We've been asked to pitch a robot vacuum that also damp-mops, with a dock that charges it and empties its dust into a throwaway bag. The customer is a large appliance brand that would sell it under its own name. They reopen the price every year, so plan for a mid-range product that can keep its price. Volume is 60,000 sets a year. We're a plastics moulder with our own assembly line. Small precision moulds come from outside and take months, so keep their number down. The line uses hand-held tools, and nobody there does skilled fitting or adjustment.

The robot has to find its way at night with the lights off, in rooms up to 6 m across. It must get under furniture with a 110 mm gap and stay under 400 mm across, side brushes apart. It should cross 10 mm door sills, stay off stairs and not get stuck under a low sofa. It carries 0.36 kg of water and dust, with room for at least 0.4 litres of dust and 0.3 litres of water. We want 4,000 Pa from the fan and 100 minutes per charge on the everyday setting. There'll be hair, so owners must be able to clean the brushes.

The dock goes against a wall on a bare floor, inside 300 mm wide, 220 deep and 400 high, cord apart. It plugs into a European 230 V socket, earthed or not, and has a 950 W emptying motor. The bag should hold 2.5 litres and be changed without moving the dock. Robot and dock together should stay under 7.5 kg. Everything has to pass the household appliance safety standard, IEC 60335.

The designer's answer:

**What the loads are**

I estimate the robot at 3.1 kg. With 0.36 kg of water and dust it weighs 3.46 × 9.81 = 34 N. Three cases size the drive and the housings: a 10 mm sill, a stall against furniture, and the dock's suction. I allow 20 kPa of vacuum in the bag chamber.

**A round robot with its bin at the back**

A round body can turn on the spot beside a wall. The wheels sit on its centre line with a caster in front. The roller lies 14 mm behind the axle, and dust goes straight back into a box that slides out of the rear.

An emptying port under the robot would need a platform to climb onto. A port in the rear wall lets the robot back up to a dock that stands directly on the floor. Dust and water share one box, so one pull gives access to both.

For navigation, a camera flush with the deck would keep the robot at 77 mm, but it needs light. A turning laser range finder works in the dark and reaches 8 m. It raises the top to 97 mm, which still clears 110 mm. The turret guard slides back 1.6 mm onto a switch when it meets low furniture.

**A dock with the motor under the bag**

A motor above the bag would block access from the top, and a front door would open over the parked robot. So the motor hangs below the bag chamber, and the bag lifts out under a top lid. The lower front is hollowed to take the robot's back, and the upper part overhangs the robot by 28 mm.

Dust leaves through a 48 × 24 mm port, runs along a channel in the dock's floor and rises through a tube of 32 mm bore. A clear cover under the channel opens for blockages.

**Getting over a sill**

The wheels are 71 mm across. At a 10 mm sill the edge touches √(35.5² − 25.5²) = 24.7 mm ahead of the axle. With the whole weight on two wheels, each needs 17 N × 24.7 mm = 0.42 N·m. On carpet, 5 N of drag needs only 5 × 35.5 / 2 = 89 N·mm per wheel. The drive is rated at 0.3 N·m and electrically limited to 0.6 N·m. At that limit the last gear's teeth carry 0.6 / 0.0144 = 42 N, and their strength and fatigue life have still to be worked out.

Each wheel rides on an arm that swings 25° about a pivot 60 mm ahead of the axle, so it can drop 25 mm and still press on the floor. A tension spring pulls with about 12 N at a 32 mm lever, which gives 12 × 32 / 60 = 6.4 N at the wheel with the arm up, and less as it drops. Moulded stops carry the robot's weight.

**One gear set for five gearboxes**

The wheels need 64:1. Two stages of 8:1 would take 96-tooth wheels with a tip radius of 29 mm. Around an axle 35.5 mm up, they would reach below the chassis floor at 10 mm. Three stages of 12 to 48 teeth at module 0.6 fit a case 35 mm wide.

The side brushes use the same ratio and turn at 8,000 / 64 = 125 rpm. The roller takes two stages, 4 × 2 = 8:1, for about 1,190 rpm. Nineteen gears come from six moulds, which answers the limit on precision tooling. Nylon runs against acetal, except in the middle of the three-stage boxes, where two acetal gears mesh.

The wheel and roller outputs run in 10 × 19 × 5 mm ball bearings. The lightly loaded side brushes run in plain bushes. The side brushes are rated at 0.045 N·m, or 0.5 N at their 87 mm tips. The roller has 0.05 N·m, or 2.6 N at its 19.3 mm radius. Their real drag in hair and carpet needs testing, and current sensing stops a jammed brush.

**Touching the dock without pushing it away**

Each charging contact has its own spring at 0.6 N. The rubber port rides on two springs of 0.45 N. Together they push the docked robot with 2.1 N, so the free-standing dock sees little force. The robot's gear drag must resist the same 2.1 N, or 37 N·mm at each wheel. That drag has still to be measured.

**Processes at 60,000 a year**

Nearly all housings are injection moulded, mostly with walls of 1.6 to 3.2 mm and 0.6° of draft. Slides form side openings such as vents and ports.

- The chassis and the battery cover are flame-retardant PC-ABS, because they enclose the battery. The dock's main housings are flame-retardant ABS, because they surround mains parts.
- Gears are acetal or nylon.
- Foam seals are die-cut, which asks for flat shapes. Constant sections, such as the roller core, are extruded.
- The charging plates and contacts are stamped brass, plated with nickel.

Motors, blower, battery, range finder, pump, the bin's filters, bearings and the dock's 24 V supply are bought.

**Wires that have to move**

The wheel leads flex with their arms. The scanner and key leads have loops, so the top can be lifted 120 mm to plug them in. Coils pass power to the turning scanner head and light brings its data back, so no wire crosses that joint. A four-way sprung connector joins the box to the robot for charging and for the pump.

**Assembly and care**

Modules are built on the bench, and most drop into the chassis from above. Floor sensors, power switch and charging socket go in first, then the caster from below. Wheels and side drives follow, then roller, blower, ducts and main board. The box slides in, the top goes on with six screws, and the bumper is pushed on from the front. Two sizes of thread-forming screw serve everywhere but at the small motors, which take M2 and M2.5 screws. The tank, the air ducts and the side gear lids are welded on the bench. Nothing needs adjustment.

The owner unclips a guard to lift out the roller and pulls the caster wheel from its fork. Each side brush has one screw, and the battery cover has two.

**Check against the brief**

- **Robot size:** met, at 350 mm across the rubber strip (limit 400) and 97 mm high (limit 110).
- **Dock size:** met, at 253 × 193 × 353 mm including the cord bushing, inside 300 × 220 × 400.
- **Mass:** met on an estimate of 6.4 kg, against 7.5.
- **Dust:** met. The chamber holds about 620 ml, less 95 ml for the filter cassette, so about 0.52 litres, against 0.4.
- **Water:** estimated at 350 ml, to be tested by filling.
- **Payload:** the drive is sized with the 0.36 kg on board. The water sits behind the axle and takes weight off the caster, so balance with a full tank is to be tested.
- **Bag:** met, at about 2.8 litres against 2.5. It changes from the top. With the dock against a wall, the lid leans on the wall at about 98° and still clears the bag.
- **Suction:** met at the fan, which is rated at 5,000 Pa against 4,000. Pressure at the floor is to be tested.
- **Running time:** to be tested. The pack holds 14.4 × 3.2 = 46 Wh, which allows 27.6 W on average for 100 minutes. The blower alone can take 30 W, so full suction will fall short. The everyday blower speed must be set so that blower, drives and electronics together stay within 27.6 W.
- **10 mm sills:** to be tested. Torque is enough, but a plain tyre would need a friction coefficient near 1 at the edge, and rubber on a smooth sill often grips less. So the tread's grooves run right across the tyre, 4.8 mm wide and 2.4 mm deep. A square edge meets the tyre at about 45° and sinks 4.8 / 2 = 2.4 mm into a groove, and the lug ahead of it bears on the sill's top. The soft lugs may still bend away, and they may make the wheels louder. The design isn't released until it climbs a 10 mm sill. Square sills above 12 mm hit the bumper.
- **Rooms and darkness:** met. The far wall is at most 6 m away and the scanner reaches 8 m, though the opposite corner of a 6 m square room can lie just beyond that.
- **Stairs and low sofas:** six cliff sensors and the turret switch are fitted. Four of the sensors sit ahead of the axle. With those alone, the wheels would cross an edge in reverse before any sensor saw it. So the other two sit 33.5 mm behind the axle, outboard of the wheels and of the mop, which hides the floor farther back. Stopping distance is to be tested both ways. Forward it must stay within the 146 − 123 = 23 mm from the front pair to the caster wheel and the 20 mm from the next pair to the axle, and in reverse within those 33.5 mm. Whether the turret switch acts before the robot wedges under a sloping sofa is to be tested too.
- **Supply:** met, with a 230 V, 950 W motor and a two-pin plug on a double-insulated dock.
- **Hair:** access is provided. Winding is to be tested.
- **Line and tooling limits:** partly missed. Shared gears keep precision moulds down and nothing needs skilled fitting, but the welded tank, ducts and side gear lids need a bench welder, and the bearings, gear pins, pinions and caster stem a small press, as well as hand-held tools. The box is welded shut over its pump and the side lids over their gears, so could your moulding shop build these modules, the ducts and the wheel and roller drives whole, and press the caster into the chassis, before they reach the line?
- **IEC 60335:** to be tested. The battery cover is moulded in the chassis's flame-retardant PC-ABS, which costs a little more, because ordinary ABS would make its fire test an open risk. The tests must also cover the dock's insulation and heating, and stray radiation from the robot's UV-C floor lamp.
- **Price:** not costed. Parts, moulds and labour have to be added up before we quote.

Three weak spots stay open. The mop cannot lift, so the owner must remove it before cleaning carpet. The box comes out only when the robot is off the dock. Will the customer take both? If not, the mop needs a lift and the box another way out. The dock lid bows by 2 to 3 mm under full vacuum, so its seal needs a test, and the lid stiffer ribs if it leaks.

design.py (build123d, millimetres) builds the pieces and their assembly, and ends with product, the parts list, where each made piece names the folder of its shop programs. Its other words: bodies: what moves as one, the first standing still; joins: how the copies of a body hold; joints: a tree, each at 0 in the pose drawn; stops: copies that meet at the end of a range; couples: gears, screws, belts and cables; followers: pushed along until they touch; rolls: how it runs on the floor; springs: their two ends; cables: drawn only; order: each copy with the way it comes from, and how far; show: about six seconds of the product at work; along: threaded on before the wire is fixed; slings: cloth or cord fast to two bodies; bends: pressed aside as the other moves; limbs: a latch, tab or flap that bends as part of its piece; yearly: how many are made in a year; spec: the ratings, loads, sizes and flows of such a product; drives: what moves each axis; tools: tool points with their payload. Part 1 of 5:

FILE: design.py
"""Laser-guided robot vacuum and mop, parked against its self-emptying tower. The robot faces -y."""
import math

from build123d import *

# ---- Moulding and screws
WALL, THIN, DRAFT, LEAD, LAND = 2, 1.6, 0.6, 0.3, 2.8  # walls, draft in degrees, lead-in chamfer, undrafted land of a seat
BOSS, PILOT, CLEAR = 6, 2.3, 3.2  # for 2.9 thread-forming screws
S_BOSS, S_PILOT, S_CLEAR, PC_PILOT = 4.8, 1.7, 2.5, 1.9  # for 2.2 thread-forming screws; polycarbonate wants the wider pilot

# ---- Robot body, about its own axis
BODY_R, REAR_R, FRONT_R = 172.5, 166, 160  # bumper, rear wall, wall behind the bumper
FLOOR, FLOOR_TOP, FLANGE, SEAM = 10, 12, 18.5, 68  # chassis heights
RAMP_CENTRE, RAMP_R, RAMP_ANGLE = (0, 22), 172, 30  # the cone under the nose that rides up a sill
LEDGE, DECK, DECK_TOP, TOP = 71, 72, 74, 76
PLATE_R, GAP_R = 154.5, 159.6  # glossy plate; the bumper's inner edge
BUMPER_END, STEP_Y, BUMP = 6, 14, 4  # where the bumper ends and the rear wall begins; bumper travel
BUMP_SWING, SWING_AFTER = 0.95, 2.8  # a hit on a flank swings the bumper about its nose by so many degrees, and draws it in so far
BAND_TOP, WINDOW_FOOT, BAND_FOOT, STRIP_FOOT, RUBBER_Z = 58, 32, 22, 12, (27, 31)
BUMPER_ARC = 90 + math.degrees(math.asin(BUMPER_END / REAR_R))  # to each side of the nose
STRIP_SCREW_R, STRIP_SCREW_ANGLE, HOOK_R = 167.6, 33, 164.7
GUIDE_Y, PUSHER_X, PUSHER_Y = -7, 50, -152  # bumper ribs: side guides and switch pushers
BUMPER_SPRING_X, BUMPER_SPRING_Z, BUMPER_SPRING_Y, SPRING_SEAT = 22, 44, (-169, -158.6), 1
KEY_X, KEY_Y, KEY_D, KEY_STROKE, LAMP_Y = 13, -100, 20, 0.25, -91
BEZEL, KEY_FLANGE = (55, 29), (0.55, 1.7)  # the flange keeps 0.3 clear at both ends of the switch's travel
SHELL_SCREWS = [(30, -106), (148.5, 45.5), (123, 93)]  # and their mirror images
TOWER_TOP = 55  # where chassis towers meet the shell's bosses

# ---- Gears: one module and one set of levels for all five gearboxes
MODULE, SHIFT, BACKLASH = 0.6, 0.3, 0.1
PINION_Z, WHEEL_Z, ROLLER_PINION_Z, ROLLER_WHEEL_Z = 12, 48, 20, 40
CENTRES = MODULE * (PINION_Z + WHEEL_Z) / 2
STAGE = WHEEL_Z / PINION_Z
LEVEL_A, LEVEL_B, LEVEL_C, FACE = 2.5, 7.9, 11.3, 3  # undersides of output, second and first wheel
PIN_L, PIN_FEET = 14, {2: (-1.8,), 3: (-0.8, 1.7)}  # where the gear pins bottom in a case of two or three stages
PINION_L, CASE_R, CASE_H, ROLLER_CASE_H = 7, 17.5, 14.7, 11.3
TIGHT = 0.08  # interference of a moulded seat on a bearing, shaft or pin
JOURNAL, HEX, HEX_FROM, HEX_TO = 10 + TIGHT, 8, -5, -11
MOTOR_D, MOTOR_L, MOTOR_SHAFT, MOTOR_HOLES = 27.7, 37.8, 2.3, 8  # size 385
FLAT_D, FLAT_L, FLAT_HOLES = 32, 19.5, 8.5  # size 500

# ---- Wheels
WHEEL_D, WHEEL_W, RIM_D, WHEEL_X, LUGS = 71, 16, 63, 115, 20
AXLE_Z, ARM_X, PIVOT_Y, DROP = WHEEL_D / 2, 124.5, -60, 25
TRUNNION, CAP_L, HORN, ROOF = 5, 46.5, 32, 57.5
COVER_SCREWS, COVER_EARS, CAP_SCREWS = [(-61.5, 8.5), (-61.5, -8.5)], [(-9, 19), (-9, -19)], [(-50, 20), (-50, -20)]
CARRIER_SCREWS, CARRIER_EAR_Z = [(82, -79), (80, -28), (149.6, 24)], (20, 23)
HORN_Y, ANCHOR_Y, SPRING_X, SPRING_Y = -57, 18, 136, (-55.5, 16.5)
HOOK_EYE, EYE_TAB = 1.8, 4.6  # each hook of the spring goes through an eye in a tab
DROP_SWITCH = (122.5, -37.6)
CASTER_Y, CASTER_D, TRAIL, CASTER_WELL, CASTER_BOSS_TOP = -130, 22, 7, 46, 42
CASTER_AXLE, CASTER_BARB, CASTER_SLIT = (3, 20), 0.3, 1.3

# ---- Brushes
SIDE_X, SIDE_Y, SIDE_REACH, SIDE_POSE = 104, -93, 87, (0, -60)  # axis, reach, and how each brush sits on its hexagon
SIDE_Z, SIDE_SKEW, SIDE_EARS = 18, 37.5, [(20.5, 0), (-74.5, 0)]
STEM_R, TUFT_Z = 36, 6
ROLLER_Y, ROLLER_D, ROLLER_L, CORE_D, CORE_BORE, VEE = 14, 38.6, 171, 22, 13.6, 3.5
STRIP_T, T_FOOT = 1.6, (3.4, 8.2, 9.6)  # blades and bristle strips: thickness; their foot's width, and its heights over the axis
ROLLER_Z = ROLLER_D / 2  # it lies on the floor
HOUSING_X, HOUSING_R, HOUSING_FOOT, ROLLER_TILT = 86.5, 22, 7, 50
FLOAT_X, FLOAT_Y, FLOAT_Z, FLOAT, SINK, WELL_Y = 41, -38, 20, 5.5, 1.5, -16  # degrees up and down; the opening's front edge
FLOAT_SCREW_X, HOOK_X = 31.5, 60
HOUSING_SCREWS = [(ROLLER_Y - 24.5, 14), (ROLLER_Y + 14, 39.5)]  # y, z
ROLLER_COVER_SCREWS = [(-25, 18.3), (-25, -18.3), (-52.5, 0)]
FRAME_X, FRAME_Y, FRAME_Z, FOLD, SEAL_LAND = 32, (42.8, 44.3), (14, 46), 9, 0.3  # the frame that ends the bellows, the heights of its ears, the bellows' fold and the land under the seal

# ---- Scanner
SCAN_Y, CAP_D, CAP_Z, BEAD_D, HEAD_D, POSTS, POST_W = -22, 74, (87.5, 97), 79, 62, (270, 30, 150), (5, 8, 8)
SCAN_Z, SCAN_BEARING_Z, ROTOR_Z, BELT_Z = 59, 62.5, 71, 66.8
DRUM_D, PULLEY_D, BELT_D, SCAN_CENTRES, SCAN_MOTOR_ANGLE = 56, 8.5, 1.5, 48, 225
SCAN_EAR_R, SCAN_EAR_ANGLES, GUARD_SCREW_R = 46, (90, 140, 195, 285), 36.5
TURRET_STROKE, FINGER_X, FINGER_Y, TURRET_SPRING_L, TURRET_SWITCH = 1.6, 10, 36, 8.5, (-15.5, 43.9)  # low furniture pushes the turret back onto a switch

# ---- Air, power and sensors
FAN, FAN_D, FAN_Z, FAN_EAR_Z, FAN_EARS = (44, -62), 56, (35.3, 54.8), 44, [(-29.5, -13.5), (23, 23)]
DUCT_Z, DUCT_SCREW, DUCT_MOUTH, FAN_EYE, NOZZLE = (55.5, 66), (57, 42.6), 42.7, 28.6, (17, 37, 39.5, 53.6)  # the blower's inlet, and its outlet in x and z
OUTLET, FOAM, DUCT_FOAM = (4, 48, 57.4, 63), 3, 5  # the box's air outlet in x and z; width and thickness of the foam seals; the duct's is thicker
DUCT_PLAN = [(2, DUCT_MOUTH), (2, 36), (42, 8), (42, -40), (28, -54), (28, -72), (36, -80), (56, -80), (73, -63), (73, 20), (50, 40), (50, DUCT_MOUTH)]
BAY, BAY_TOP, BAY_SCREWS, BAY_PLUG = (-68.5, 68.5, -92, -53), 33, [(0, -99), (0, -46)], (-51, -68)
BOARD_Y, BOARD_Z, BOARD_T, BOARD_R, BOARD_REAR, BOARD_SIDE = -115, 59, 1.6, 154, -84, 100
BOARD_SCREWS, KEY_BOARD_Z, KEY_BOARD_SCREWS = [(14, -143), (63, -89)], 66, [(0, -8.5), (21, 8.5), (-21, 8.5)]
BUMPER_SWITCH, KEY_PLUG = (PUSHER_X - 5.1, PUSHER_Y + BUMP + 5.95), (10, KEY_Y + 13, 90)
PLUGS = {**{name: (x, BOARD_REAR, 90) for name, x in {"box": -91, "left wheel": -76, "battery": -51, "roller": -38, "scanner": -8, "keys": 10, "lamp": 30, "blower": 75, "right wheel": 91}.items()},
         "panel": (-BOARD_SIDE, -104, 180), "speaker": (BOARD_SIDE, -104, 0), "left loom": (-78, -122, 180), "right loom": (78, -122, 0), "eye": (0, -146, 270)}  # mouth and heading
CLIFF = [(31, -146, 15, 0), (151, -20, FLOOR_TOP, 90), (155.5, 33.5, FLOOR_TOP, 102)]  # x, y, z, turn; the last pair guards the way back
EYE_ANGLES, RECEIVER_ANGLES, EYE_Z, EYE_W, RECEIVER_W = (230, 270, 310), (40, 140), 50, 12, 20
UV_Y, SPEAKER = -28, (130.5, 68)
PANEL_X, PANEL_Y, PANEL_Z, ROCKER_Y, JACK_Y = -139.5, (55, 87), 26, 77.5, 62
EXHAUST_PLAN = [(15, -31.7), (102.9, -31.7), (102.9, 40.6), (120, 40.6), (133.4, 54), (170, 54), (170, 86), (115.5, 86), (115.5, 68.8), (91.3, 44.6), (91.3, -12.5), (15, -12.5)]
EXHAUST_Z, EXHAUST_WALL, EXHAUST_SCREW, EXHAUST_FOAM_X, EXHAUST_FOAM_T = (19.5, 27, 53.8), 1.4, (136.5, 46), 132, 5  # the duct's low and high floor and its rim
VENT_Y, VENT_Z = (58, 82), (23, 51)  # middles of the first and last slot

# ---- Dust and water box
BOX_X, BOX_Y, BOX_Z, BOX_DECK, BOX_CORNER = 112.4, 46, (14, 66), 63.3, 24  # the right front corner makes way for the exhaust
DUST_X, DUST_Y, DUST_FLOOR = 74, (48, 142), 19
INLET, PORT, THROAT = (-23, 23, 24, 42), (-24, 24, 20, 44), (-20, 20, 23, 39)  # x and z
LID_HINGE, FLAP_HINGE, FILTER_X, FILTER_Y, FILTER_Z = (51.75, 64.8), (146, 41.6), 50, (51.95, 93.75), 44.5
MAGNET, MAGNET_T, LID_TAB_X, SPIGOT, FLAP_PIN_L = (41, 146.6), 1.5, -41, 3.5, 52  # the lid's magnets and tab; the spigots that stretch the 3 mm hoses
PUMP_ROOM, BARBS, DRAIN, NOZZLES_X = (-96, -75.6, 57, 85), [(-90.5, 79), (-81.5, 79)], (-86, 72), (-69, -23, 23, 69)
FILL, TETHER, FILL_WELL, CROSSOVER = (93, 92), 20, (22, 76, 110), (-31, 31, 145.3, 149.6)  # the well's width and the centres of its ends; the trough that lets the left tank's air out
CATCH_Y, CATCH_Z, CATCH_STROKE, CONTACT_X, CONTACT_Z, LINK_X = (153, 163.6), 52.5, 2.8, 57, 60, -100
PLATE_ANGLE = math.degrees(math.asin(CONTACT_X / REAR_R))
MOP_Z, MOP_STUDS = 2, [(70, 100), (-70, 100)]

# ---- Tower, about its own centre
TOWER_Y, TOWER_X, TOWER_HALF_Y, CHAMFER, CORNER = 231, 126, 93, 50, 6
TOWER_WALL, TUB_WALL, LID_RIB_PITCH, LID_RIB_Z = 3.2, 3, 12, 344.9  # tub and lid bear 20 kPa of vacuum
BAG_EYE = 25.5  # the bag sensor's height over the inlet
HOLLOW_Y, HOLLOW_R = -55, 364  # the concave front that takes the robot
BAND_Z, RIM_Z, LID_TOP, LID_INSET, NOTCH = (134.5, 141), (346, 351), 353, 15, (42, 11)
WINDOW_PITCH, WINDOW_W, WINDOW_Z, INDICATOR = 60, 30, (80, 113), (22, 6)
FOOT, BASE_TOP, RECESS_Z, SHELF_Z, CHAMBER_Z, CHAMBER_LEFT = 2.2, 4.2, 343, 333, 160, -61
PLENUM, GRILLE_D, STAND_OFF, STAND_OFF_TOP, CARD, CARD_SLOT = 6, 46, 4.9, 255, 1.6, 3.6  # ribs under and round the bag; its card collar and the far side of that card's slot
LID_MAGNET, LID_MAGNET_SIZE, LID_SQUEEZE = (50, -70.5), (6, 2), 0.8
HINGE, LID_OPEN, HINGE_SCREW_X, HINGE_BLOCK_X = (74, 347.8), 105, 18, 7
TURBINE, TURBINE_D, CUP_Z, RISER, RISER_D, BAG_INLET_Z, CUP_D = (24, 16), 106, 54, (-84, 0), 36, 296, 120
BASE_SCREWS, CHAMBER_SCREWS, JOIN_Z = [(104, -30), (78, 72)], [(-38, -30), (-46, 48), (91, -24), (88, 42)], (72, 151)
SLIDE_Y, SLIDE_STROKE, SLIDE_SPRING_X, SLIDE_SPRING_Y, PORT_Z, DUCT_ROOF = -51.25, 1.5, 43, -39.75, 32, 50  # docked, port and contacts stand in the middle of their travel
NOSE_Y, PLUNGER_BACK, PLUNGER_STROKE, BRACKET_Y, BRACKET_Z, BRACKET_SCREW = -73.25, -52, 2.5, -44.75, (11, 72), (86, -52)
WEDGE, SQUEEZE = 8, 0.9  # faces that slide shut on a foam gasket lean by this angle, and squeeze it so much
FLUE, FLUE_Z, CUP_FLAT, GROMMET = 20.5, (66, 118), (44, 124), (49.5, 120)  # the motor's exhaust: half width and heights; foot and top of the cup's flat; radius and angle
SUPPLY, SUPPLY_HOLES, CONTROL, CONTROL_SIZE, CONTROL_HOLES, STAND_Z = (72, 24), (22.25, 34.95), (-20, 58), (90, 52), (41, 22), 12
TOWER_PLUGS = {"mains": (12, 72), "feed": (12, 60), "motor": (12, 48), "supply": (-41, 78), "contacts": (-50, 38), "beacons": (-40, 38), "top": (-27, 38)}
FEET, CLEAN_OUT_SCREWS, CORD, CHANNEL_Y = [(92, -48), (58, 80)], [(36.5, -20), (-55, -25.5), (-55, 25.5)], (40, 16), -42.1

ALONG_X = Plane.YZ  # sketch in y and z
ALONG_Y = Plane((0, 0, 0), x_dir=(-1, 0, 0), z_dir=(0, 1, 0))  # sketch in -x and z


# ---- Sketches and features
def polar(r, angle, centre=(0, 0)):
    return centre[0] + r * math.cos(math.radians(angle)), centre[1] + r * math.sin(math.radians(angle))


def both(points):
    return [(side * x, y) for side in (1, -1) for x, y in points]


def corners(x, y, centre=(0, 0)):
    return [(centre[0] + i * x, centre[1] + j * y) for i in (1, -1) for j in (1, -1)]


def lean(height):
    """How far a drafted wall moves over that height."""
    return height * math.tan(math.radians(DRAFT))


def polygon(points, r=0):
    area = sum(a[0] * b[1] - a[1] * b[0] for a, b in zip(points, points[1:] + points[:1]))
    with BuildSketch() as sketch:
        Polygon(*(points if area > 0 else points[::-1]), align=None)
        if r:
            fillet(sketch.vertices(), r)
    return sketch.sketch


def rect(x0, x1, y0, y1, r=0):
    return polygon([(x0, y0), (x1, y0), (x1, y1), (x0, y1)], r)


def rects(x0, x1, y0, y1, r=0):
    """A rectangle and its mirror image."""
    return rect(x0, x1, y0, y1, r) + rect(-x1, -x0, y0, y1, r)


def disc(d, at=((0, 0),)):
    with BuildSketch() as sketch:
        with Locations(*at):
            Circle(d / 2)
    return sketch.sketch


def ring(outer, inner, at=((0, 0),)):
    return disc(outer, at) - disc(inner, at)


def slot(d, a, b):
    with BuildSketch() as sketch:
        with Locations(((a[0] + b[0]) / 2, (a[1] + b[1]) / 2)):
            SlotCenterToCenter(math.dist(a, b), d, rotation=math.degrees(math.atan2(b[1] - a[1], b[0] - a[0])))
    return sketch.sketch


def hexagon(across):
    return polygon([polar(across / math.sqrt(3), 60 * k) for k in range(6)])


def around(sketch, angles):
    return Sketch() + [sketch.rotate(Axis.Z, a) for a in angles]


def prism(sketch, z0, z1, draft=DRAFT, on=Plane.XY):
    """The sketch at true size at z0, narrowing toward z1."""
    way, solids = on.z_dir * (z1 - z0), []
    for face in sketch.faces():
        solid = Solid.extrude(on.offset(z0).location * face, way)
        if draft:
            sides = [f for f in solid.faces() if f.geom_type != GeomType.PLANE or abs(f.normal_at().dot(on.z_dir)) < 0.5]
            solid = solid.draft(sides, Plane(on.offset(z0).origin, z_dir=way), draft)
        solids.append(solid)
    return Compound(solids)


def pad(sketch, z0, z1, draft=DRAFT, on=Plane.XY):
    """Adds material from its root z0 to its tip z1."""
    add(prism(sketch, z0, z1, draft, on).solids())


def pocket(sketch, z0, z1, draft=DRAFT, on=Plane.XY):
    """Takes material away from the mouth z0 to the floor z1."""
    add(prism(sketch, z0, z1, draft, on).solids(), mode=Mode.SUBTRACT)


def bore(d, z0, z1, at=((0, 0),), on=Plane.XY, draft=0):
    """Holes with a lead-in at the mouth z0."""
    pocket(disc(d, at), z0, z1, draft, on)
    pocket(disc(d + 2 * LEAD, at), z0, z0 + math.copysign(LEAD, z1 - z0), 45, on)


def bearing_seat(d, z0, z1):
    """Drafted from its mouth z0, with a parallel land before the shoulder z1."""
    land = z1 + math.copysign(LAND, z0 - z1)
    pocket(disc(d), z0, z1, 0)
    bore(d + 0.02 + 6 * lean(abs(land - z0)), z0, land, draft=3 * DRAFT)


def screw_boss(at, root, tip, small=False, depth=None):
    """Bosses for thread-forming screws that enter at the tip; slender and deep pilot holes are drafted."""
    depth = depth or abs(tip - root)
    pad(disc((S_BOSS if small else BOSS) + lean(abs(tip - root)), at), root, tip)
    bore(S_PILOT if small else PILOT, tip, tip + math.copysign(depth, root - tip), at, draft=DRAFT if small or depth > 9.5 else 0)


def screw_post(at, back, tip, depth=9):
    """Tall screw bosses, cored from the back of the wall that they stand on."""
    way, spread = math.copysign(1, tip - back), 2 * lean(abs(tip - back))
    pad(disc(BOSS + spread, at), back + way, tip)
    bore(PILOT, tip, tip - way * depth, at)
    pocket(disc(BOSS - 3 + spread, at), back, tip - way * (depth + 1.5))


def screw_well(at, back, tip):
    """Hollow towers whose screws go in from the back of the wall and bear under the tip."""
    way, spread = math.copysign(1, tip - back), 2 * lean(abs(tip - back))
    pad(disc(9.4 + spread, at), back + way, tip)
    pocket(disc(6.2 + spread, at), back, tip - way * WALL)
    pocket(disc(CLEAR, at), back, tip, 0)


def turned(profile, arc=360, middle=0):
    """A profile of (r, z) revolved about z; part of a turn lies evenly about the angle middle."""
    face = Plane.XZ.location * polygon(profile).face()
    return Solid.revolve(face, arc, Axis.Z).rotate(Axis.Z, middle - arc / 2 if arc < 360 else 0)


def teeth(count, shift):
    """Involute spur teeth, 20 degrees. A pinion has a tooth on x, a wheel a gap."""
    pressure, pitch = math.radians(20), MODULE * count / 2
    base, root, tip = pitch * math.cos(pressure), pitch + MODULE * (shift - 1.25), pitch + MODULE * (shift + 1)
    thick = MODULE * (math.pi / 2 + 2 * shift * math.tan(pressure)) - BACKLASH / 2

    def half(r):
        a = math.acos(min(base / r, 1))
        return math.degrees(thick / (2 * pitch) + math.tan(pressure) - pressure - math.tan(a) + a)

    start = base if base > root + 0.2 else root
    flank, edges = (start, (start + tip) / 2, tip), []
    for k in range(count):
        at = (k + 0.5 * (shift < 0)) * 360 / count
        up, down = [polar(r, at - half(r)) for r in flank], [polar(r, at + half(r)) for r in flank[::-1]]
        gap = [down[-1], *([polar(root, at + half(root)), polar(root, at + 360 / count - half(root))] if start > root else []), polar(start, at + 360 / count - half(start))]
        edges += [Edge.make_three_point_arc(*up), Edge.make_line(up[-1], down[0]), Edge.make_three_point_arc(*down), *(Edge.make_line(a, b) for a, b in zip(gap, gap[1:]))]
    return Sketch([Face(Wire(edges))])


# ---- Robot body
def side_place(side):
    """Frame of a side brush gearbox: output at the origin, motor along -x."""
    return Location((side * SIDE_X, SIDE_Y, SIDE_Z), (0, 0, 90 - side * (90 - SIDE_SKEW)))


def cliff_plan(grow, x, y, turn):
    return Sketch() + [Location((side * x, y), side * turn) * rect(-7 - grow, 7 + grow, -3.5 - grow, 3.5 + grow) for side in (1, -1)]


def box_corner(grow=0):
    """What the box's slanted corner cuts off."""
    x = BOX_X - BOX_CORNER + grow * math.sqrt(2)
    return polygon([(x - 20, BOX_Y - 20), (x + 60, BOX_Y - 20), (x + 60, BOX_Y + 60)])


def bay_cover_plan(grow):
    x0, x1, y0, y1 = BAY
    return rect(x0 - 1.5 - grow, x1 + 1.5 + grow, y0 - 1.5 - grow, y1 + 1.5 + grow, 2) + slot(9 + 2 * grow, *BAY_SCREWS)


SIDE_SCREWS = [tuple((side_place(side) * Pos(*p)).position)[:2] for side in (1, -1) for p in SIDE_EARS]
FAN_SCREWS = [(FAN[0] + x, FAN[1] + y) for x, y in FAN_EARS]
SCAN_SCREWS = [polar(SCAN_EAR_R, a) for a in SCAN_EAR_ANGLES]
STRIP_ANGLES = [270 + side * BUMPER_ARC / 2 + way * STRIP_SCREW_ANGLE for side in (1, -1) for way in (1, -1)]
STRIP_SCREWS = [polar(STRIP_SCREW_R, a) for a in STRIP_ANGLES]
WAIST = FLANGE + 1  # the chassis' widest line
RIM_ARC = 180 - 2 * math.degrees(math.asin(STEP_Y / REAR_R))


def make_chassis():
    """A round tub that carries every module."""
    rear, ahead = rect(-180, 180, STEP_Y, 180), rect(-180, 180, -180, STEP_Y + 1)
    inner_rear = disc(2 * REAR_R - 3) & rect(-180, 180, STEP_Y + WALL, 180)
    ramp = ring(2 * RAMP_R + 70, 2 * RAMP_R, [RAMP_CENTRE])
    x0, x1, y0, y1 = BAY
    with BuildPart() as chassis:
        pad(disc(2 * FRONT_R + 1) + (disc(2 * REAR_R + 1) & rear), WAIST, SEAM)
        pad(disc(2 * REAR_R + 1) & rear, WAIST, FLOOR, 5)
        pad(disc(2 * FRONT_R + 1), WAIST, FLOOR, 3)
        pad((disc(2 * HOOK_R + 4) & ahead) - around(rect(FRONT_R, BODY_R, -9, 9), STRIP_ANGLES) + disc(2 * FRONT_R + 0.6), FLANGE, FLANGE + WALL, 0)  # the bumper hooks under this flange
        pocket(disc(2 * FRONT_R - 3) + inner_rear, SEAM, FLOOR_TOP)
        pad((Sketch() + [*(rects(x - 0.6, x + 0.6, -180, y0 - 3) for x in (48, 66, 84)), *(rects(22, 180, y - 0.6, y + 0.6) for y in (-118, -134))]) & disc(2 * FRONT_R - 2), FLOOR_TOP, FLOOR_TOP + 2.5, 0)  # floor ribs
        add(prism(ramp, FLOOR_TOP, FLANGE + 0.3, 90 - RAMP_ANGLE) & prism(disc(2 * FRONT_R - 2), FLOOR, FLANGE, 0))  # the ramp's inner face
        # Bay for the box
        pad((rect(-BOX_X - 2.7, BOX_X + 2.7, BOX_Y - 2.7, 180) - box_corner(2.7)) & disc(2 * REAR_R - 0.6), FLOOR_TOP, SEAM)
        pad(rects(BOX_X + 1, BOX_X + 9, 113.5, 125) & disc(2 * REAR_R - 1), FLOOR_TOP, EYE_Z - 0.5)  # blunts the corners where it meets the rear wall
        pad(rects(FRAME_X, FRAME_X + 5.5, FRAME_Y[0] - 2.3, BOX_Y), FLOOR_TOP, FRAME_Z[1])  # grooved posts for the inlet frame
        pocket(rect(-BOX_X - 0.45, BOX_X + 0.45, BOX_Y - 0.05, 180) - box_corner(0.45), SEAM, FLOOR_TOP)
        pocket((rect(-102, 102, BOX_Y + 6, 180) - box_corner(-6)) + rect(-102.5, 93, WELL_Y, FRAME_Y[0] - 2.3), FLOOR, FLOOR_TOP, 0)
        pocket(rect(-FRAME_X - 0.8, FRAME_X + 0.8, BOX_Y - 8, BOX_Y + 2), SEAM, FRAME_Z[0])
        pocket(rect(-FRAME_X - 3.6, FRAME_X + 3.6, BOX_Y - 8, BOX_Y + 2), SEAM, FRAME_Z[1])
        pocket(rect(-FRAME_X - 3.2, FRAME_X + 3.2, FRAME_Y[0] - 0.4, FRAME_Y[1] + 0.4), FRAME_Z[1], FRAME_Z[0])
        pocket(rect(0, DUCT_SCREW[0] + 4.5, BOX_Y - 4, BOX_Y + 2), SEAM, OUTLET[2] - FOAM)
        pocket(rect(LINK_X - EYE_W / 2 - 0.3, LINK_X + EYE_W / 2 + 0.3, BOX_Y - 4, BOX_Y + 2), SEAM, BAND_TOP)
        # Battery bay, open from below
        pad(bay_cover_plan(WALL), FLOOR_TOP, FLOOR_TOP + WALL, 0)
        pad(rect(x0 - WALL, x1 + WALL, y0 - WALL, y1 + WALL, 3), FLOOR_TOP, BAY_TOP + WALL)
        pad(disc(BOSS, BAY_SCREWS), FLOOR_TOP, 21.5)
        pocket(bay_cover_plan(0.2), FLOOR, FLOOR_TOP, 0)
        pocket(rect(*BAY, 1), FLOOR, BAY_TOP)
        bore(PILOT, FLOOR_TOP, 20.3, BAY_SCREWS)
        pocket(Pos(*BAY_PLUG) * rect(-6.6, 6.6, -4.1, 4.1, 1), FLOOR, BAY_TOP + WALL, 0)  # for the battery's contacts
        # Caster well
        caster = [(0, CASTER_Y)]
        pad(disc(CASTER_WELL + 2 * WALL, caster), FLOOR_TOP, 32)
        pad(disc(9, caster), 32, CASTER_BOSS_TOP)
        pocket(disc(CASTER_WELL, caster), FLOOR, 30)
        bore(4.2, CASTER_BOSS_TOP, 30, caster)
        # Wheel openings and saddles for the arms' trunnions
        pocket(rects(105.7, 143.4, -43, 38) + rects(116, 141.5, -63.5, -40), FLOOR_TOP, FLOOR, 0)
        pad(rects(141.6, 144.4, PIVOT_Y - 6, PIVOT_Y + 6) + rects(75, 77.8, PIVOT_Y - 6, PIVOT_Y + 6), FLOOR_TOP, AXLE_Z + 4.5)
        pocket(rects(70, 150, PIVOT_Y - TRUNNION / 2 - 0.2, PIVOT_Y + TRUNNION / 2 + 0.2), SEAM, AXLE_Z - TRUNNION / 2 - 0.05, 0.1)
        pocket(rects(136, 152, -78, -51), SEAM, AXLE_Z + 4.5)
        pocket(rects(136, 152, -78, PIVOT_Y - 6), SEAM, FLANGE + WALL)
        screw_boss(both(CARRIER_SCREWS), FLOOR_TOP, CARRIER_EAR_Z[0], depth=7.5)
        # Side brush drives and the roller's pivots
        pad(disc(20, both([(SIDE_X, SIDE_Y)])), FLOOR_TOP, FLOOR_TOP + 1, 0)
        pocket(disc(15, both([(SIDE_X, SIDE_Y)])), FLOOR_TOP + 1, FLOOR, 0)
        screw_boss(SIDE_SCREWS, FLOOR_TOP, SIDE_Z, small=True)
        pad(rects(FLOAT_X - 3, FLOAT_X - 0.3, FLOAT_Y - 5, FLOAT_Y + 5), FLOOR_TOP, FLOAT_Z + 2.2)
        pocket(rects(FLOAT_X - 4, FLOAT_X, FLOAT_Y - 2.15, FLOAT_Y + 2.15), FLOAT_Z + 2.2, FLOAT_Z - 2.05)
        screw_boss(both([(FLOAT_SCREW_X, FLOAT_Y)]), FLOOR_TOP, FLOAT_Z + 2.2)
        # Posts for fan, duct, board and upper shell
        screw_boss(FAN_SCREWS[:1], BAY_TOP + WALL, FAN_EAR_Z)
        screw_post(FAN_SCREWS[1:], FLOOR, FAN_EAR_Z)
        pocket(Pos(*DUCT_SCREW) * rect(-3.7, 3.7, -3.7, 1.5), FLOOR, DUCT_Z[0] - 10)
        screw_boss([DUCT_SCREW], DUCT_Z[0] - 10, DUCT_Z[0], depth=8.5)
        screw_post([EXHAUST_SCREW], FLOOR, EXHAUST_Z[2] - WALL)
        screw_post(both(BOARD_SCREWS[:1]), 30, BOARD_Z)
        screw_post(both(BOARD_SCREWS[1:]), BAY_TOP, BOARD_Z)
        screw_well(both(SHELL_SCREWS), FLOOR, TOWER_TOP)
        # Sensors, lamp, speaker and exhaust
        for x, y, z, turn in CLIFF:
            pad(cliff_plan(THIN, x, y, turn), FLOOR_TOP, z + 5)
            pocket(cliff_plan(-0.15, x, y, turn), z + 5, z, 0)
            pocket(cliff_plan(-1.2, x, y, turn), z, FLOOR, 0)
        pocket(rect(-20, 20, UV_Y - 4, UV_Y + 4, 1), FLOOR_TOP, FLOOR, 0)
        pocket(ramp, FLOOR, FLANGE - 1.5, 90 - RAMP_ANGLE)
        pocket(around(rect(FRONT_R - 4, FRONT_R + 3, -EYE_W / 2 - 0.3, EYE_W / 2 + 0.3), EYE_ANGLES), SEAM, EYE_Z)
        pocket(around(rect(REAR_R - 4, REAR_R + 3, -RECEIVER_W / 2 - 0.3, RECEIVER_W / 2 + 0.3), RECEIVER_ANGLES), SEAM, EYE_Z)
        pocket(rects(PUSHER_X - 14, PUSHER_X + 4, -160, -145), SEAM, BAND_TOP)
        pad(ring(31, 28.3, [SPEAKER]), FLOOR_TOP, FLOOR_TOP + 2.5, 0)
        pocket(disc(3, [SPEAKER, *(polar(7, 45 * k, SPEAKER) for k in range(8))]), FLOOR_TOP, FLOOR, 0)
        pocket(Sketch() + [rect(y - 1.3, y + 1.3, *VENT_Z) for y in range(VENT_Y[0], VENT_Y[1] + 1, 4)], REAR_R - 8, EXHAUST_FOAM_X + 3, on=ALONG_X)
        # Pegs that grip the bumper's springs, and buffers under them that back up its stop
        x, y = BUMPER_SPRING_X, BUMPER_SPRING_Y[1] - SPRING_SEAT
        pad(rects(x - 4.5, x + 4.5, y - lean(BUMPER_SPRING_Z - FLANGE - WALL), y + 1.5), FLANGE + WALL, BUMPER_SPRING_Z + 5)
        pad(rects(x - 4.4, x + 4.4, y - 4.1, y + 1), FLANGE + WALL, BUMPER_SPRING_Z - 4)
        pocket(rects(x - 2.7, x + 2.7, y - 4.8, y + 0.4), FLOOR, BUMPER_SPRING_Z)
        pocket(disc(6.5, both([(x, BUMPER_SPRING_Z)])), y - 0.5, y + SPRING_SEAT, 0, ALONG_Y)
        pad(disc(4.26, both([(x, BUMPER_SPRING_Z)])), y + SPRING_SEAT, y - 4, 2, ALONG_Y)
        # Recessed panel for the rocker switch and the charging socket
        pad(rect(-180, PANEL_X + WALL + 0.3, PANEL_Y[0] - WALL, PANEL_Y[1] + WALL) & disc(2 * REAR_R - 0.6), FLOOR_TOP, PANEL_Z + 11)
        pocket(rect(-180, PANEL_X + lean(PANEL_Z - FLOOR), *PANEL_Y), FLOOR, PANEL_Z + 9)
        pocket(rect(PANEL_Y[0] + 1, PANEL_Y[1] - 1, PANEL_Z - 6, PANEL_Z + 6), PANEL_X - 1, PANEL_X + 0.1, 0, ALONG_X)
        pocket(rect(ROCKER_Y - 6.75, ROCKER_Y + 6.75, PANEL_Z - 4.25, PANEL_Z + 4.25) + disc(8.1, [(JACK_Y, PANEL_Z)]), PANEL_X, PANEL_X + 3, 0, ALONG_X)
    return chassis.part


def turret_opening(d):
    return slot(d, (0, SCAN_Y), (0, SCAN_Y + TURRET_STROKE - 0.2))


def make_upper_shell():
    """Deck under the glossy plate, ledge for the bumper, and the bevelled rim of the rear half."""
    rim = [(157.5, LEDGE - WALL), (157.6, TOP), (159, TOP), (REAR_R - 0.6, TOP - 2.4), (REAR_R - 0.1, TOP - 3.2), (REAR_R, SEAM), (REAR_R - 1.8, SEAM)]
    scanner = [(x, y + SCAN_Y) for x, y in SCAN_SCREWS]
    guide_end = GAP_R + 0.9 - (BODY_R + GUIDE_Y + WALL) * math.sin(math.radians(BUMP_SWING))
    with BuildPart() as shell:
        pad(disc(2 * PLATE_R), LEDGE, DECK_TOP, 0)
        pad(disc(2 * PLATE_R + 7) + (disc(327) & rect(-180, 180, -180, STEP_Y + 1)) + rects(GAP_R, 165.7, GUIDE_Y - 6, GUIDE_Y), LEDGE - WALL, LEDGE, 0)
        add(turned([*rim, (REAR_R - 1.8, LEDGE - WALL)], RIM_ARC, 90))
        add(turned([(REAR_R - 1.8, SEAM), (REAR_R - 1.9, DECK), (159.4, DECK + 1.8), (159.3, SEAM)], RIM_ARC - 1.4, 90), mode=Mode.SUBTRACT)
        pad(ring(2 * FRONT_R, 2 * FRONT_R - 3.2) & rect(-180, 180, -180, STEP_Y), LEDGE - WALL, SEAM, 0)
        pocket(disc(2 * PLATE_R - 2 * WALL), SEAM, DECK, 0)
        # Underside
        screw_boss(both(SHELL_SCREWS), DECK, TOWER_TOP)
        screw_boss(scanner, DECK, SCAN_Z + WALL, depth=9.5)
        screw_boss([(x, y + KEY_Y) for x, y in KEY_BOARD_SCREWS], DECK, KEY_BOARD_Z + BOARD_T, small=True, depth=5.4)
        pad(rects(94, 95.4, BOX_Y + 12, 119), DECK, SEAM - 0.1)  # keep the box down
        pad(rect(-6.5, 6.5, CATCH_Y[1] + 0.3, REAR_R - 1), DECK, SEAM, 0)  # strike for the box's catch
        pad(rect(LINK_X - 4, LINK_X + 4, BOX_Y - 2.2, BOX_Y - 0.6) + rect(-20, -12, *FRAME_Y), DECK, SEAM)  # keep the spring contacts and the inlet frame down
        pad(rect(FINGER_X - 0.7, FINGER_X + 0.7, SCAN_Y + FINGER_Y + 5, SCAN_Y + FINGER_Y + TURRET_SPRING_L), DECK, SCAN_Z + WALL + 5)  # and the turret's spring in its trough
        pad(rect(44, 52, -66, -64.8) + rect(22, 30, 38, 39.2), DECK, DUCT_Z[1] + THIN + 0.1)  # keep the duct on its seals
        pad(rects(DROP_SWITCH[0] - 3, DROP_SWITCH[0] + 3, DROP_SWITCH[1] - 1.4, DROP_SWITCH[1] - 0.2), DECK, ROOF + WALL + 6.1)  # keep the drop switches on their pegs
        pocket(turret_opening(BEAD_D + 1) + disc(10, both([(KEY_X, KEY_Y)])) + disc(3, [(0, LAMP_Y)]) + rects(103, 127.5, -15, 15), SEAM, DECK_TOP, 0)
        pocket(rects(guide_end, 170, GUIDE_Y, GUIDE_Y + WALL + 2 * SWING_AFTER + 0.8) + rects(PUSHER_X - 1.9, PUSHER_X + 1.9, -170, PUSHER_Y + BUMP), SEAM, LEDGE, 0)
    return shell.part


def bezel_plan(grow=0):
    reach = (BEZEL[0] - BEZEL[1]) / 2
    return slot(BEZEL[1] + 2 * grow, (-reach, 0), (reach, 0))


def make_top_plate():
    with BuildPart() as plate:
        pad(disc(2 * PLATE_R) - turret_opening(BEAD_D + 0.4) - Pos(0, KEY_Y) * bezel_plan(0.2), 0, TOP - DECK_TOP, 0)
    return plate.part


def make_key_bezel():
    with BuildPart() as bezel:
        pad(bezel_plan(), 0, 3)
        fillet(bezel.edges().group_by(Axis.Z)[-1], 0.8)
        pocket(bezel_plan(-1.5), 0, KEY_FLANGE[1] + 0.3, 0)
        pocket(disc(KEY_D + 0.4, both([(KEY_X, 0)])) + disc(2, [(0, LAMP_Y - KEY_Y)]), 0, 3, 0)
    return bezel.part


def make_key():
    with BuildPart() as key:
        pad(disc(KEY_D), KEY_FLANGE[0], 2.8, 0)
        fillet(key.edges().group_by(Axis.Z)[-1], 0.5)
        pad(disc(KEY_D + 2.4), *KEY_FLANGE, 0)
        pocket(disc(KEY_D - 3), KEY_FLANGE[0], 1.3, 0)
        pad(disc(6), 1.3, -2.4, 0)
        bore(3.47, -2.4, -1.4)  # pushes onto the switch's 3.5 mm plunger
        pocket(disc(2.4), -2.4, 1.3)
    return key.part


def make_transit_strip():
    """Yellow foam that fills the bumper's gap until the robot is first used."""
    with BuildPart() as strip:
        pad(ring(2 * GAP_R - 0.1, 2 * PLATE_R + 0.1) & rect(-180, 180, -180, BUMPER_END + 2), 0, TOP - LEDGE, 0)
    return strip.part


def make_pull_tab():
    with BuildPart() as tab:
        pad(rect(0, 13, -30, 0, 1), 0, 0.3, 0)
    return tab.part


def make_bumper_cap():
    with BuildPart() as cap:
        add(turned([(GAP_R, LEDGE + 0.05), (GAP_R + 0.1, TOP), (GAP_R + 1, TOP), (BODY_R - 0.8, TOP - 3), (BODY_R - 0.15, TOP - 4), (BODY_R, BAND_TOP), (BODY_R - 1.05, BAND_TOP), (BODY_R - 1.1, BAND_TOP + 3),
                    (BODY_R - 2.2, BAND_TOP + 3), (BODY_R - 2.35, LEDGE + 0.3), (GAP_R + 1.9, TOP - 2.4), (GAP_R + 1.8, LEDGE + 0.05)], 2 * BUMPER_ARC, 270))
        pad(rects(GAP_R + 0.9, BODY_R - 1.5, GUIDE_Y, GUIDE_Y + WALL), TOP - 3.5, SEAM + 0.5)  # guides, with 2.7 of side play
        pad(rects(PUSHER_X - 1, PUSHER_X + 1, -163, PUSHER_Y), TOP - 3.5, BAND_TOP + 3.5)  # switch pushers
        pad(rects(GAP_R + 0.9, GAP_R + 6.5, GUIDE_Y, GUIDE_Y + WALL) + rects(PUSHER_X - 1, PUSHER_X + 1, -158, PUSHER_Y - 0.5), TOP - 3.5, TOP - 1.8, 0)
    return cap.part


def make_bumper_band():
    """Black, but clear to infrared: the obstacle sensors look through it."""
    x, y = BUMPER_SPRING_X, BUMPER_SPRING_Y[0] + SPRING_SEAT
    with BuildPart() as band:
        add(turned([(BODY_R - 2.4, BAND_FOOT), (BODY_R + 0.7, BAND_FOOT), (BODY_R + 0.6, WINDOW_FOOT), (BODY_R + 0.2, WINDOW_FOOT), (BODY_R - 0.1, BAND_TOP), (BODY_R - 1.1, BAND_TOP),
                    (BODY_R - 1.15, BAND_TOP + 2.9), (BODY_R - 2.05, BAND_TOP + 2.9)], 2 * BUMPER_ARC, 270))
        pad(disc(S_BOSS + 0.8, STRIP_SCREWS), BAND_FOOT, BAND_FOOT + 7)
        bore(PC_PILOT, BAND_FOOT, BAND_FOOT + 5.5, STRIP_SCREWS)
        pad(rects(x - 4.4, x + 4.4, y - 2, y + lean(BUMPER_SPRING_Z - BAND_FOOT)), BAND_FOOT, BUMPER_SPRING_Z + 5)  # spring seats
        pocket(slot(6, (x, BUMPER_SPRING_Z), (x, BUMPER_SPRING_Z - 3)) + slot(6, (-x, BUMPER_SPRING_Z), (-x, BUMPER_SPRING_Z - 3)), y + 0.5, y - SPRING_SEAT, 0, ALONG_Y)
    return band.part


def make_bumper_rubber():
    z0, z1 = RUBBER_Z
    with BuildPart() as rubber:
        add(turned([(BODY_R + 0.66, z0), (BODY_R + 2.6, z0), (BODY_R + 2.5, z1 - 0.6), (BODY_R + 2, z1), (BODY_R + 0.62, z1)], 174, 270))
    return rubber.part


def make_bumper_strip():
    """One of the two halves that close the bumper from below and hook under the chassis."""
    screws, hook = [polar(STRIP_SCREW_R, way * STRIP_SCREW_ANGLE) for way in (1, -1)], FLANGE - 0.6
    with BuildPart() as strip:
        add(turned([(HOOK_R, hook - THIN), (BODY_R - 3, hook - THIN), (BODY_R - 2.9, STRIP_FOOT), (BODY_R - 1.3, STRIP_FOOT), (BODY_R + 0.2, BAND_FOOT - 1.5), (BODY_R + 0.3, BAND_FOOT),
                    (BODY_R - 1.55, BAND_FOOT), (BODY_R - 1.65, hook), (HOOK_R, hook)], BUMPER_ARC - 0.1))
        pad(around(rect(STRIP_SCREW_R - 2.4, BODY_R - 1, -2.4, 2.4), (STRIP_SCREW_ANGLE, -STRIP_SCREW_ANGLE)), BAND_FOOT, BAND_FOOT - 1.8, 0)
        pad(around(rect(STRIP_SCREW_R + 2, BODY_R - 1, -2.4, 2.4), (STRIP_SCREW_ANGLE, -STRIP_SCREW_ANGLE)), hook, BAND_FOOT - 1.8, 0)
        pocket(around(rect(160, STRIP_SCREW_R + 2.4, -2.7, 2.7), (STRIP_SCREW_ANGLE, -STRIP_SCREW_ANGLE)), STRIP_FOOT, BAND_FOOT - 1.8)
        pocket(disc(S_CLEAR, screws), STRIP_FOOT, BAND_FOOT, 0)
    return strip.part


def make_battery_cover():
    x0, x1, y0, y1 = BAY
    with BuildPart() as cover:
        pad(bay_cover_plan(0), FLOOR, FLOOR_TOP, 0)
        pad(Sketch() + [rect(x0 + 3, x1 - 3, y - 0.6, y + 0.6) for y in (y0 + 8, y1 - 8)], FLOOR_TOP, FLOOR_TOP + 1, 0)
        pocket(disc(CLEAR, BAY_SCREWS), FLOOR_TOP, FLOOR, 0)
    return cover.part


def duct_plans(points=DUCT_PLAN, wall=THIN):
    outer = polygon(points)
    with BuildSketch() as inner:
        add(outer)
        offset(amount=-wall, kind=Kind.INTERSECTION)
    return outer, inner.sketch


def make_fan_duct():
    outer, inner = duct_plans()
    z0, z1 = DUCT_Z
    with BuildPart() as duct:
        pad(outer, z0, z1)
        pad(slot(6.4, (DUCT_SCREW[0] - 2, 30), DUCT_SCREW), z0, z0 + WALL, 0)  # screwed down beside the seal
        pad(disc(FAN_EYE - 0.3, [FAN]), z0, z0 - 1.9, 0)  # spigot that centres it in the blower's inlet
        pad(rect(OUTLET[0] - FOAM, OUTLET[1] + FOAM, DUCT_MOUTH - THIN, DUCT_MOUTH), OUTLET[2] - FOAM, z1, 0)  # flange for the seal
        pocket(inner + rect(OUTLET[0] - 0.4, OUTLET[1] + 0.4, DUCT_MOUTH - WALL, BOX_Y), z1, z0 + THIN)
        pocket(disc(26, [FAN]), z0 + WALL, z0 - WALL)
        pocket(disc(CLEAR, [DUCT_SCREW]), z0 + WALL, z0, 0)
    return duct.part


def make_fan_duct_lid():
    outer, inner = duct_plans()
    with BuildPart() as lid:
        pad(outer, DUCT_Z[1], DUCT_Z[1] + THIN, 0)
        pad(rect(43.8, 45, -38, 6) + rect(70, 71.2, -60, 18) + rect(38, 54, -78.2, -77), DUCT_Z[1], DUCT_Z[1] - 1.5, 0)  # locating ribs
        pad(rect(OUTLET[0] - 0.3, OUTLET[1] + 0.3, DUCT_MOUTH - 1.2, DUCT_MOUTH), DUCT_Z[1], OUTLET[3] + 0.2)  # closes the flange over the mouth
    return lid.part


def make_fan_seal():
    with BuildPart() as seal:
        pad(ring(FAN_EYE + 6.4, FAN_EYE), 0, 1, 0)
    return seal.part


def outlet_frame():
    """Round the box's air outlet, in -x and z."""
    x0, x1, z0, z1 = OUTLET
    return rect(-x1 - FOAM, FOAM - x0, z0 - FOAM, z1 + FOAM) - rect(-x1, -x0, z0, z1)


def make_duct_seal():
    """Between duct and box: squeezed 34%, and 25% when the box stands back against its catch."""
    with BuildPart() as seal:
        pad(outlet_frame(), 0, DUCT_FOAM, 0)
    return seal.part


def foam_ribs(y0, y1):
    """One before and one behind the exhaust foam."""
    return Sketch() + [rect(x, x + 1.2, y0, y1) for x in (EXHAUST_FOAM_X - 1.3, EXHAUST_FOAM_X + EXHAUST_FOAM_T + 0.1)]


def make_exhaust_duct():
    """Leads the blower's air round the right wheel, and through the foam to the vents in the rear wall."""
    (outer, inner), (low, high, top), wall = duct_plans(EXHAUST_PLAN, EXHAUST_WALL), EXHAUST_Z, EXHAUST_WALL
    hull, (step_x, _), (x0, x1, z0, _) = disc(2 * REAR_R - 4), EXHAUST_PLAN[-2], NOZZLE
    with BuildPart() as duct:
        pad(outer & hull, top, high)
        pad(outer & hull & rect(step_x, 180, -50, 100), top, low)
        pad(slot(6.4, EXHAUST_SCREW, (EXHAUST_SCREW[0], EXHAUST_PLAN[4][1] + 1)), top, top - WALL, 0)
        pocket(inner, top, high + wall)
        pocket(inner & rect(step_x + wall, 180, -50, 100), top, low + wall)
        pad(foam_ribs(*VENT_Y), low + wall, low + wall + 2.5, 0)
        pocket(rect(x0 - 0.3, x1 + 0.3, -35, -28), top, z0 - 0.2)  # takes the blower's outlet
        pocket(disc(CLEAR, [EXHAUST_SCREW]), top, top - WALL, 0)
    return duct.part


def make_exhaust_lid():
    (outer, inner), top = duct_plans(EXHAUST_PLAN, EXHAUST_WALL), EXHAUST_Z[2]
    with BuildPart() as lid:
        pad(outer & disc(2 * REAR_R - 4), top, top + EXHAUST_WALL, 0)
        pad(rect(45, 85, -30.1, -29) + rect(45, 85, -15.2, -14.1) + rect(117.1, 118.2, 70, 82), top, top - 1.5, 0)  # locating ribs
        pad(foam_ribs(*VENT_Y), top, top - 2.5, 0)
    return lid.part


def make_exhaust_foam():
    """Open-cell foam across the exhaust duct's end."""
    with BuildPart() as foam:
        pad(rect(EXHAUST_PLAN[4][1] + EXHAUST_WALL, EXHAUST_PLAN[6][1] - EXHAUST_WALL, EXHAUST_Z[0] + EXHAUST_WALL, EXHAUST_Z[2]), 0, EXHAUST_FOAM_T, 0)
    return foam.part


def make_main_board():
    with BuildPart() as board:
        pad(Pos(0, -BOARD_Y) * ((disc(2 * BOARD_R) & rect(-BOARD_SIDE, BOARD_SIDE, -180, BOARD_REAR)) - disc(CLEAR, both(BOARD_SCREWS)) - disc(7.4, both(SHELL_SCREWS[:1]))), 0, BOARD_T, 0)
    return board.part


KEY_BOARD = (51, 26)


def make_key_board():
    with BuildPart() as board:
        pad(rect(-KEY_BOARD[0] / 2, KEY_BOARD[0] / 2, -KEY_BOARD[1] / 2, KEY_BOARD[1] / 2) - disc(S_CLEAR, KEY_BOARD_SCREWS), 0, BOARD_T, 0)
    return board.part


# ---- Gearboxes: the output turns about z, the motor lies along -x, the case's outer face is z = 0
def make_pinion(shaft=MOTOR_SHAFT):
    with BuildPart() as pinion:
        pad(teeth(PINION_Z, SHIFT), 0, PINION_L, 0)
        bore(shaft - TIGHT, 0, PINION_L)
    return pinion.part


def make_side_pinion():
    return make_pinion(2)


def make_cluster_gear(small=PINION_Z):
    """Wheel on z = 0 with its pinion beneath; it runs on a 2 mm pin."""
    with BuildPart() as gear:
        pad(teeth(WHEEL_Z, -SHIFT), 0, FACE, 0)
        pad(teeth(small, SHIFT), 0, LEVEL_A - LEVEL_B, 0)
        pocket(ring(23.5, 6), FACE, FACE - 1.2, 0)
        bore(2.1, LEVEL_A - LEVEL_B, FACE)
    return gear.part


def make_roller_cluster_gear():
    return make_cluster_gear(ROLLER_PINION_Z)


def make_output_gear(count=WHEEL_Z):
    """Its journal runs in the case, its hexagon drives a wheel or brush, and the cover's post steadies its back."""
    top = LEVEL_B - 0.4
    with BuildPart() as gear:
        pad(teeth(count, -SHIFT), LEVEL_A, top, 0)
        pocket(ring(MODULE * count - 5.5, 10), top, LEVEL_A + 2.2, 0)
        pad(disc(JOURNAL + 2), LEVEL_A, WALL, 0)
        pad(disc(JOURNAL), WALL, HEX_FROM + LEAD, 0)
        pad(disc(JOURNAL), HEX_FROM + LEAD, HEX_FROM, 45)
        pad(hexagon(HEX), HEX_FROM, HEX_TO)
        bore(5.1, top, -1.5, draft=DRAFT)
        bore(PILOT, HEX_TO, -2.7)
    return gear.part


def make_roller_gear():
    return make_output_gear(ROLLER_WHEEL_Z)


def case_plan(inset=0, stages=3):
    if stages == 3:
        return slot(2 * (CASE_R - inset), (0, 0), (-3 * CENTRES, 0))
    with BuildSketch() as plan:  # the roller's case narrows at both ends
        end, middle = CASE_R - 2.5 - inset, CASE_R - inset
        turn = math.degrees(math.acos((middle - end) / CENTRES))
        add(disc(2 * end, [(0, 0), (-2 * CENTRES, 0)]) + disc(2 * middle, [(-CENTRES, 0)]))
        for x, a in ((0, turn), (-2 * CENTRES, 180 - turn)):
            add(polygon([polar(end, a, (x, 0)), polar(middle, a, (-CENTRES, 0)), polar(middle, -a, (-CENTRES, 0)), polar(end, -a, (x, 0))]))
    return plan.sketch


def pin_places(stages):
    return [(-k * CENTRES, 0) for k in range(1, stages)]

def gear_tub(stages, height):
    """The features that all gear cases share."""
    pad(case_plan(0, stages), 0, height)
    pocket(case_plan(THIN, stages), height, WALL)
    pad(disc(4.2, pin_places(stages)[:1]), 0, PIN_FEET[stages][0] - 1, 0)
    for at, level, foot in zip(pin_places(stages), (LEVEL_B, LEVEL_C), PIN_FEET[stages]):
        pad(disc(4.6, [at]), WALL, level - LEVEL_B + LEVEL_A - 0.2)
        bore(1.97, level - LEVEL_B + LEVEL_A - 0.2, foot, [at])


def gear_lid(stages, height):
    """The features that all gear covers share."""
    pad(case_plan(0.15, stages), height, height + WALL, 0)
    pad((case_plan(THIN + 0.1, stages) - case_plan(THIN + 1.3, stages)) & (rect(-80, -stages * CENTRES - 11.5, -6, 6) + rect(0, 20, -20, 20)), height, height - 1.5, 0)  # spigot
    pad(disc(4.9), height, LEVEL_A + 0.5)
    pocket(disc(2.2), height + WALL, LEVEL_A + 2)
    for at, level, foot in zip(pin_places(stages), (LEVEL_B, LEVEL_C), PIN_FEET[stages]):
        pad(disc(4.6, [at]), height, level + FACE + 0.2)
        bore(2.1, level + FACE + 0.2, foot + PIN_L + 0.1, [at])  # blind: the pin is shut in


def bearing_and_motor_seats(stages):
    motor = -stages * CENTRES
    pad(disc(23), 0, -4.5)
    bearing_seat(19 - TIGHT, WALL, -3)  # bearing 6800, shut in by the output gear
    pocket(disc(15), WALL, -4.5)
    pocket(disc(10.1, [(motor, 0)]) + disc(2.8, [(motor, MOTOR_HOLES), (motor, -MOTOR_HOLES)]), WALL, 0, 0)  # 385 motor's face


def eye_tab(end, way, height):
    """A tab that reaches into the hook at the spring's end, and its eye."""
    return (disc(EYE_TAB, [(end + way * 0.4, height)]) + rect(*sorted((end - way * 2, end + way * 0.4)), height - EYE_TAB / 2, height + EYE_TAB / 2),
            disc(HOOK_EYE, [(end - way * 0.5, height)]))


def make_wheel_arm():
    """The right wheel's gear case, which is its swinging arm; +y is up."""
    tab, eye = eye_tab(SPRING_Y[0], 1, HORN)
    with BuildPart() as arm:
        pad(disc(5.6, CAP_SCREWS) + rect(CAP_SCREWS[0][0] - 2.8, CAP_SCREWS[0][0] + 2.8, -20, 20), 0, WALL, 0)
        pad(polygon([(PIVOT_Y - 1.8, 14), (HORN_Y, 14), (HORN_Y, HORN + 3), (PIVOT_Y, HORN + 3), (PIVOT_Y - 1.8, 22)]), 0, CASE_H)  # horn for the spring and the drop switch
        pad(tab, SPRING_X - ARM_X - 1, SPRING_X - ARM_X + 1, 0)
        pocket(eye, SPRING_X - ARM_X + 1, SPRING_X - ARM_X - 1, 0)
        pad(rect(3, 6, 14, ROOF - AXLE_Z), 0, CASE_H, 0.5)  # bears the robot's weight against the carrier's roof
        gear_tub(3, CASE_H)
        screw_boss(COVER_EARS, 0, CASE_H, small=True, depth=12)
        pad(rect(PIVOT_Y - 1.8, PIVOT_Y, 10, 16), WALL, CASE_H - 1.8)  # ties the horn to the screw boss under it
        screw_boss(COVER_SCREWS, WALL, CASE_H - 1.8, small=True)
        bearing_and_motor_seats(3)
        pocket(disc(S_CLEAR, CAP_SCREWS), WALL, 0, 0)
    return arm.part


def make_left_wheel_arm():
    return mirror(make_wheel_arm(), Plane.XZ)


def make_arm_cover():
    with BuildPart() as cover:
        gear_lid(3, CASE_H)
        pad(disc(5.6, COVER_EARS), CASE_H, CASE_H + WALL, 0)
        pad(disc(7.4, COVER_SCREWS), CASE_H, CASE_H - 1.8, 0)
        pocket(disc(4.6, COVER_SCREWS), CASE_H + WALL, CASE_H - 0.2, 0)
        pocket(disc(S_CLEAR, COVER_SCREWS + COVER_EARS), CASE_H + WALL, CASE_H - 1.8, 0)
        pad(disc(TRUNNION, [(PIVOT_Y, 0)]), CASE_H + WALL, CASE_H + WALL + 3, 0)
        pocket(disc(2.2, [(PIVOT_Y, 0)]), CASE_H, CASE_H + WALL + 1.5)
    return cover.part


def make_motor_cap():
    """Sleeve over the wheel motor and its encoder, with the arm's inner trunnion."""
    motor = [(-3 * CENTRES, 0)]
    with BuildPart() as cap:
        pad(disc(MOTOR_D + 4.6, motor), 0, -CAP_L)
        pad(disc(5, CAP_SCREWS) + rect(CAP_SCREWS[0][0] - 0.8, CAP_SCREWS[0][0] + 0.8, -20, 20), 0, -7)
        pocket(disc(MOTOR_D + 1.3, motor), 0, THIN - CAP_L)
        bore(S_PILOT, 0, -5.5, CAP_SCREWS)
        pad(disc(TRUNNION, [(PIVOT_Y, 0)]), -CAP_L, -CAP_L - 3, 0)
        pocket(disc(2.2, [(PIVOT_Y, 0)]), 0, -CAP_L - 1.5, 0)
        pocket(disc(6, [(-3 * CENTRES + 8.5, 0)]), 0, -CAP_L, 0)  # for the lead
    return cap.part


WHEEL_OUT = WHEEL_X + WHEEL_W / 2 - ARM_X
WHEEL_IN = WHEEL_OUT - WHEEL_W


def wheel_rim():
    return prism(disc(RIM_D), HEX_TO - 1, WHEEL_OUT) + prism(disc(RIM_D), HEX_TO - 1, WHEEL_IN)


def make_wheel_hub():
    with BuildPart() as hub:
        add(wheel_rim())
        pocket(disc(RIM_D - 2 * WALL), WHEEL_OUT, HEX_TO)
        pocket(disc(RIM_D - 2 * WALL), WHEEL_IN, HEX_TO - WALL)
        pad(ring(27.5, 24.5), HEX_TO, WHEEL_OUT - 0.5)  # labyrinth against hair
        pad(around(rect(13, RIM_D / 2 - 1, -0.7, 0.7), range(0, 360, 45)), HEX_TO, WHEEL_OUT - 2)
        pad(disc(13), HEX_TO, HEX_FROM - 0.2)
        pocket(hexagon(HEX + 0.06), HEX_FROM - 0.2, HEX_TO)
        pocket(disc(CLEAR), HEX_TO, HEX_TO - WALL, 0)
    return hub.part


def make_tyre():
    middle, groove = WHEEL_OUT - WHEEL_W / 2, rect(WHEEL_D / 2 - 2.4, WHEEL_D / 2 + 1, -2.4, 2.4)
    with BuildPart() as tyre:
        pad(disc(WHEEL_D), middle, WHEEL_OUT)
        pad(disc(WHEEL_D), middle, WHEEL_IN)
        add(wheel_rim(), mode=Mode.SUBTRACT)
        for end in (WHEEL_OUT, WHEEL_IN):  # the grooves run right across, so that a sill's edge sinks into them
            pocket(around(groove, [(k + 0.5) * 360 / LUGS for k in range(LUGS)]), end, middle)
    return tyre.part


def horn_face(height):
    """Where the horn's rear face stands at that height over the pivot when the wheel has dropped."""
    a = math.radians(DROP)
    return PIVOT_Y + (HORN_Y - PIVOT_Y) / math.cos(a) + height * math.tan(a)
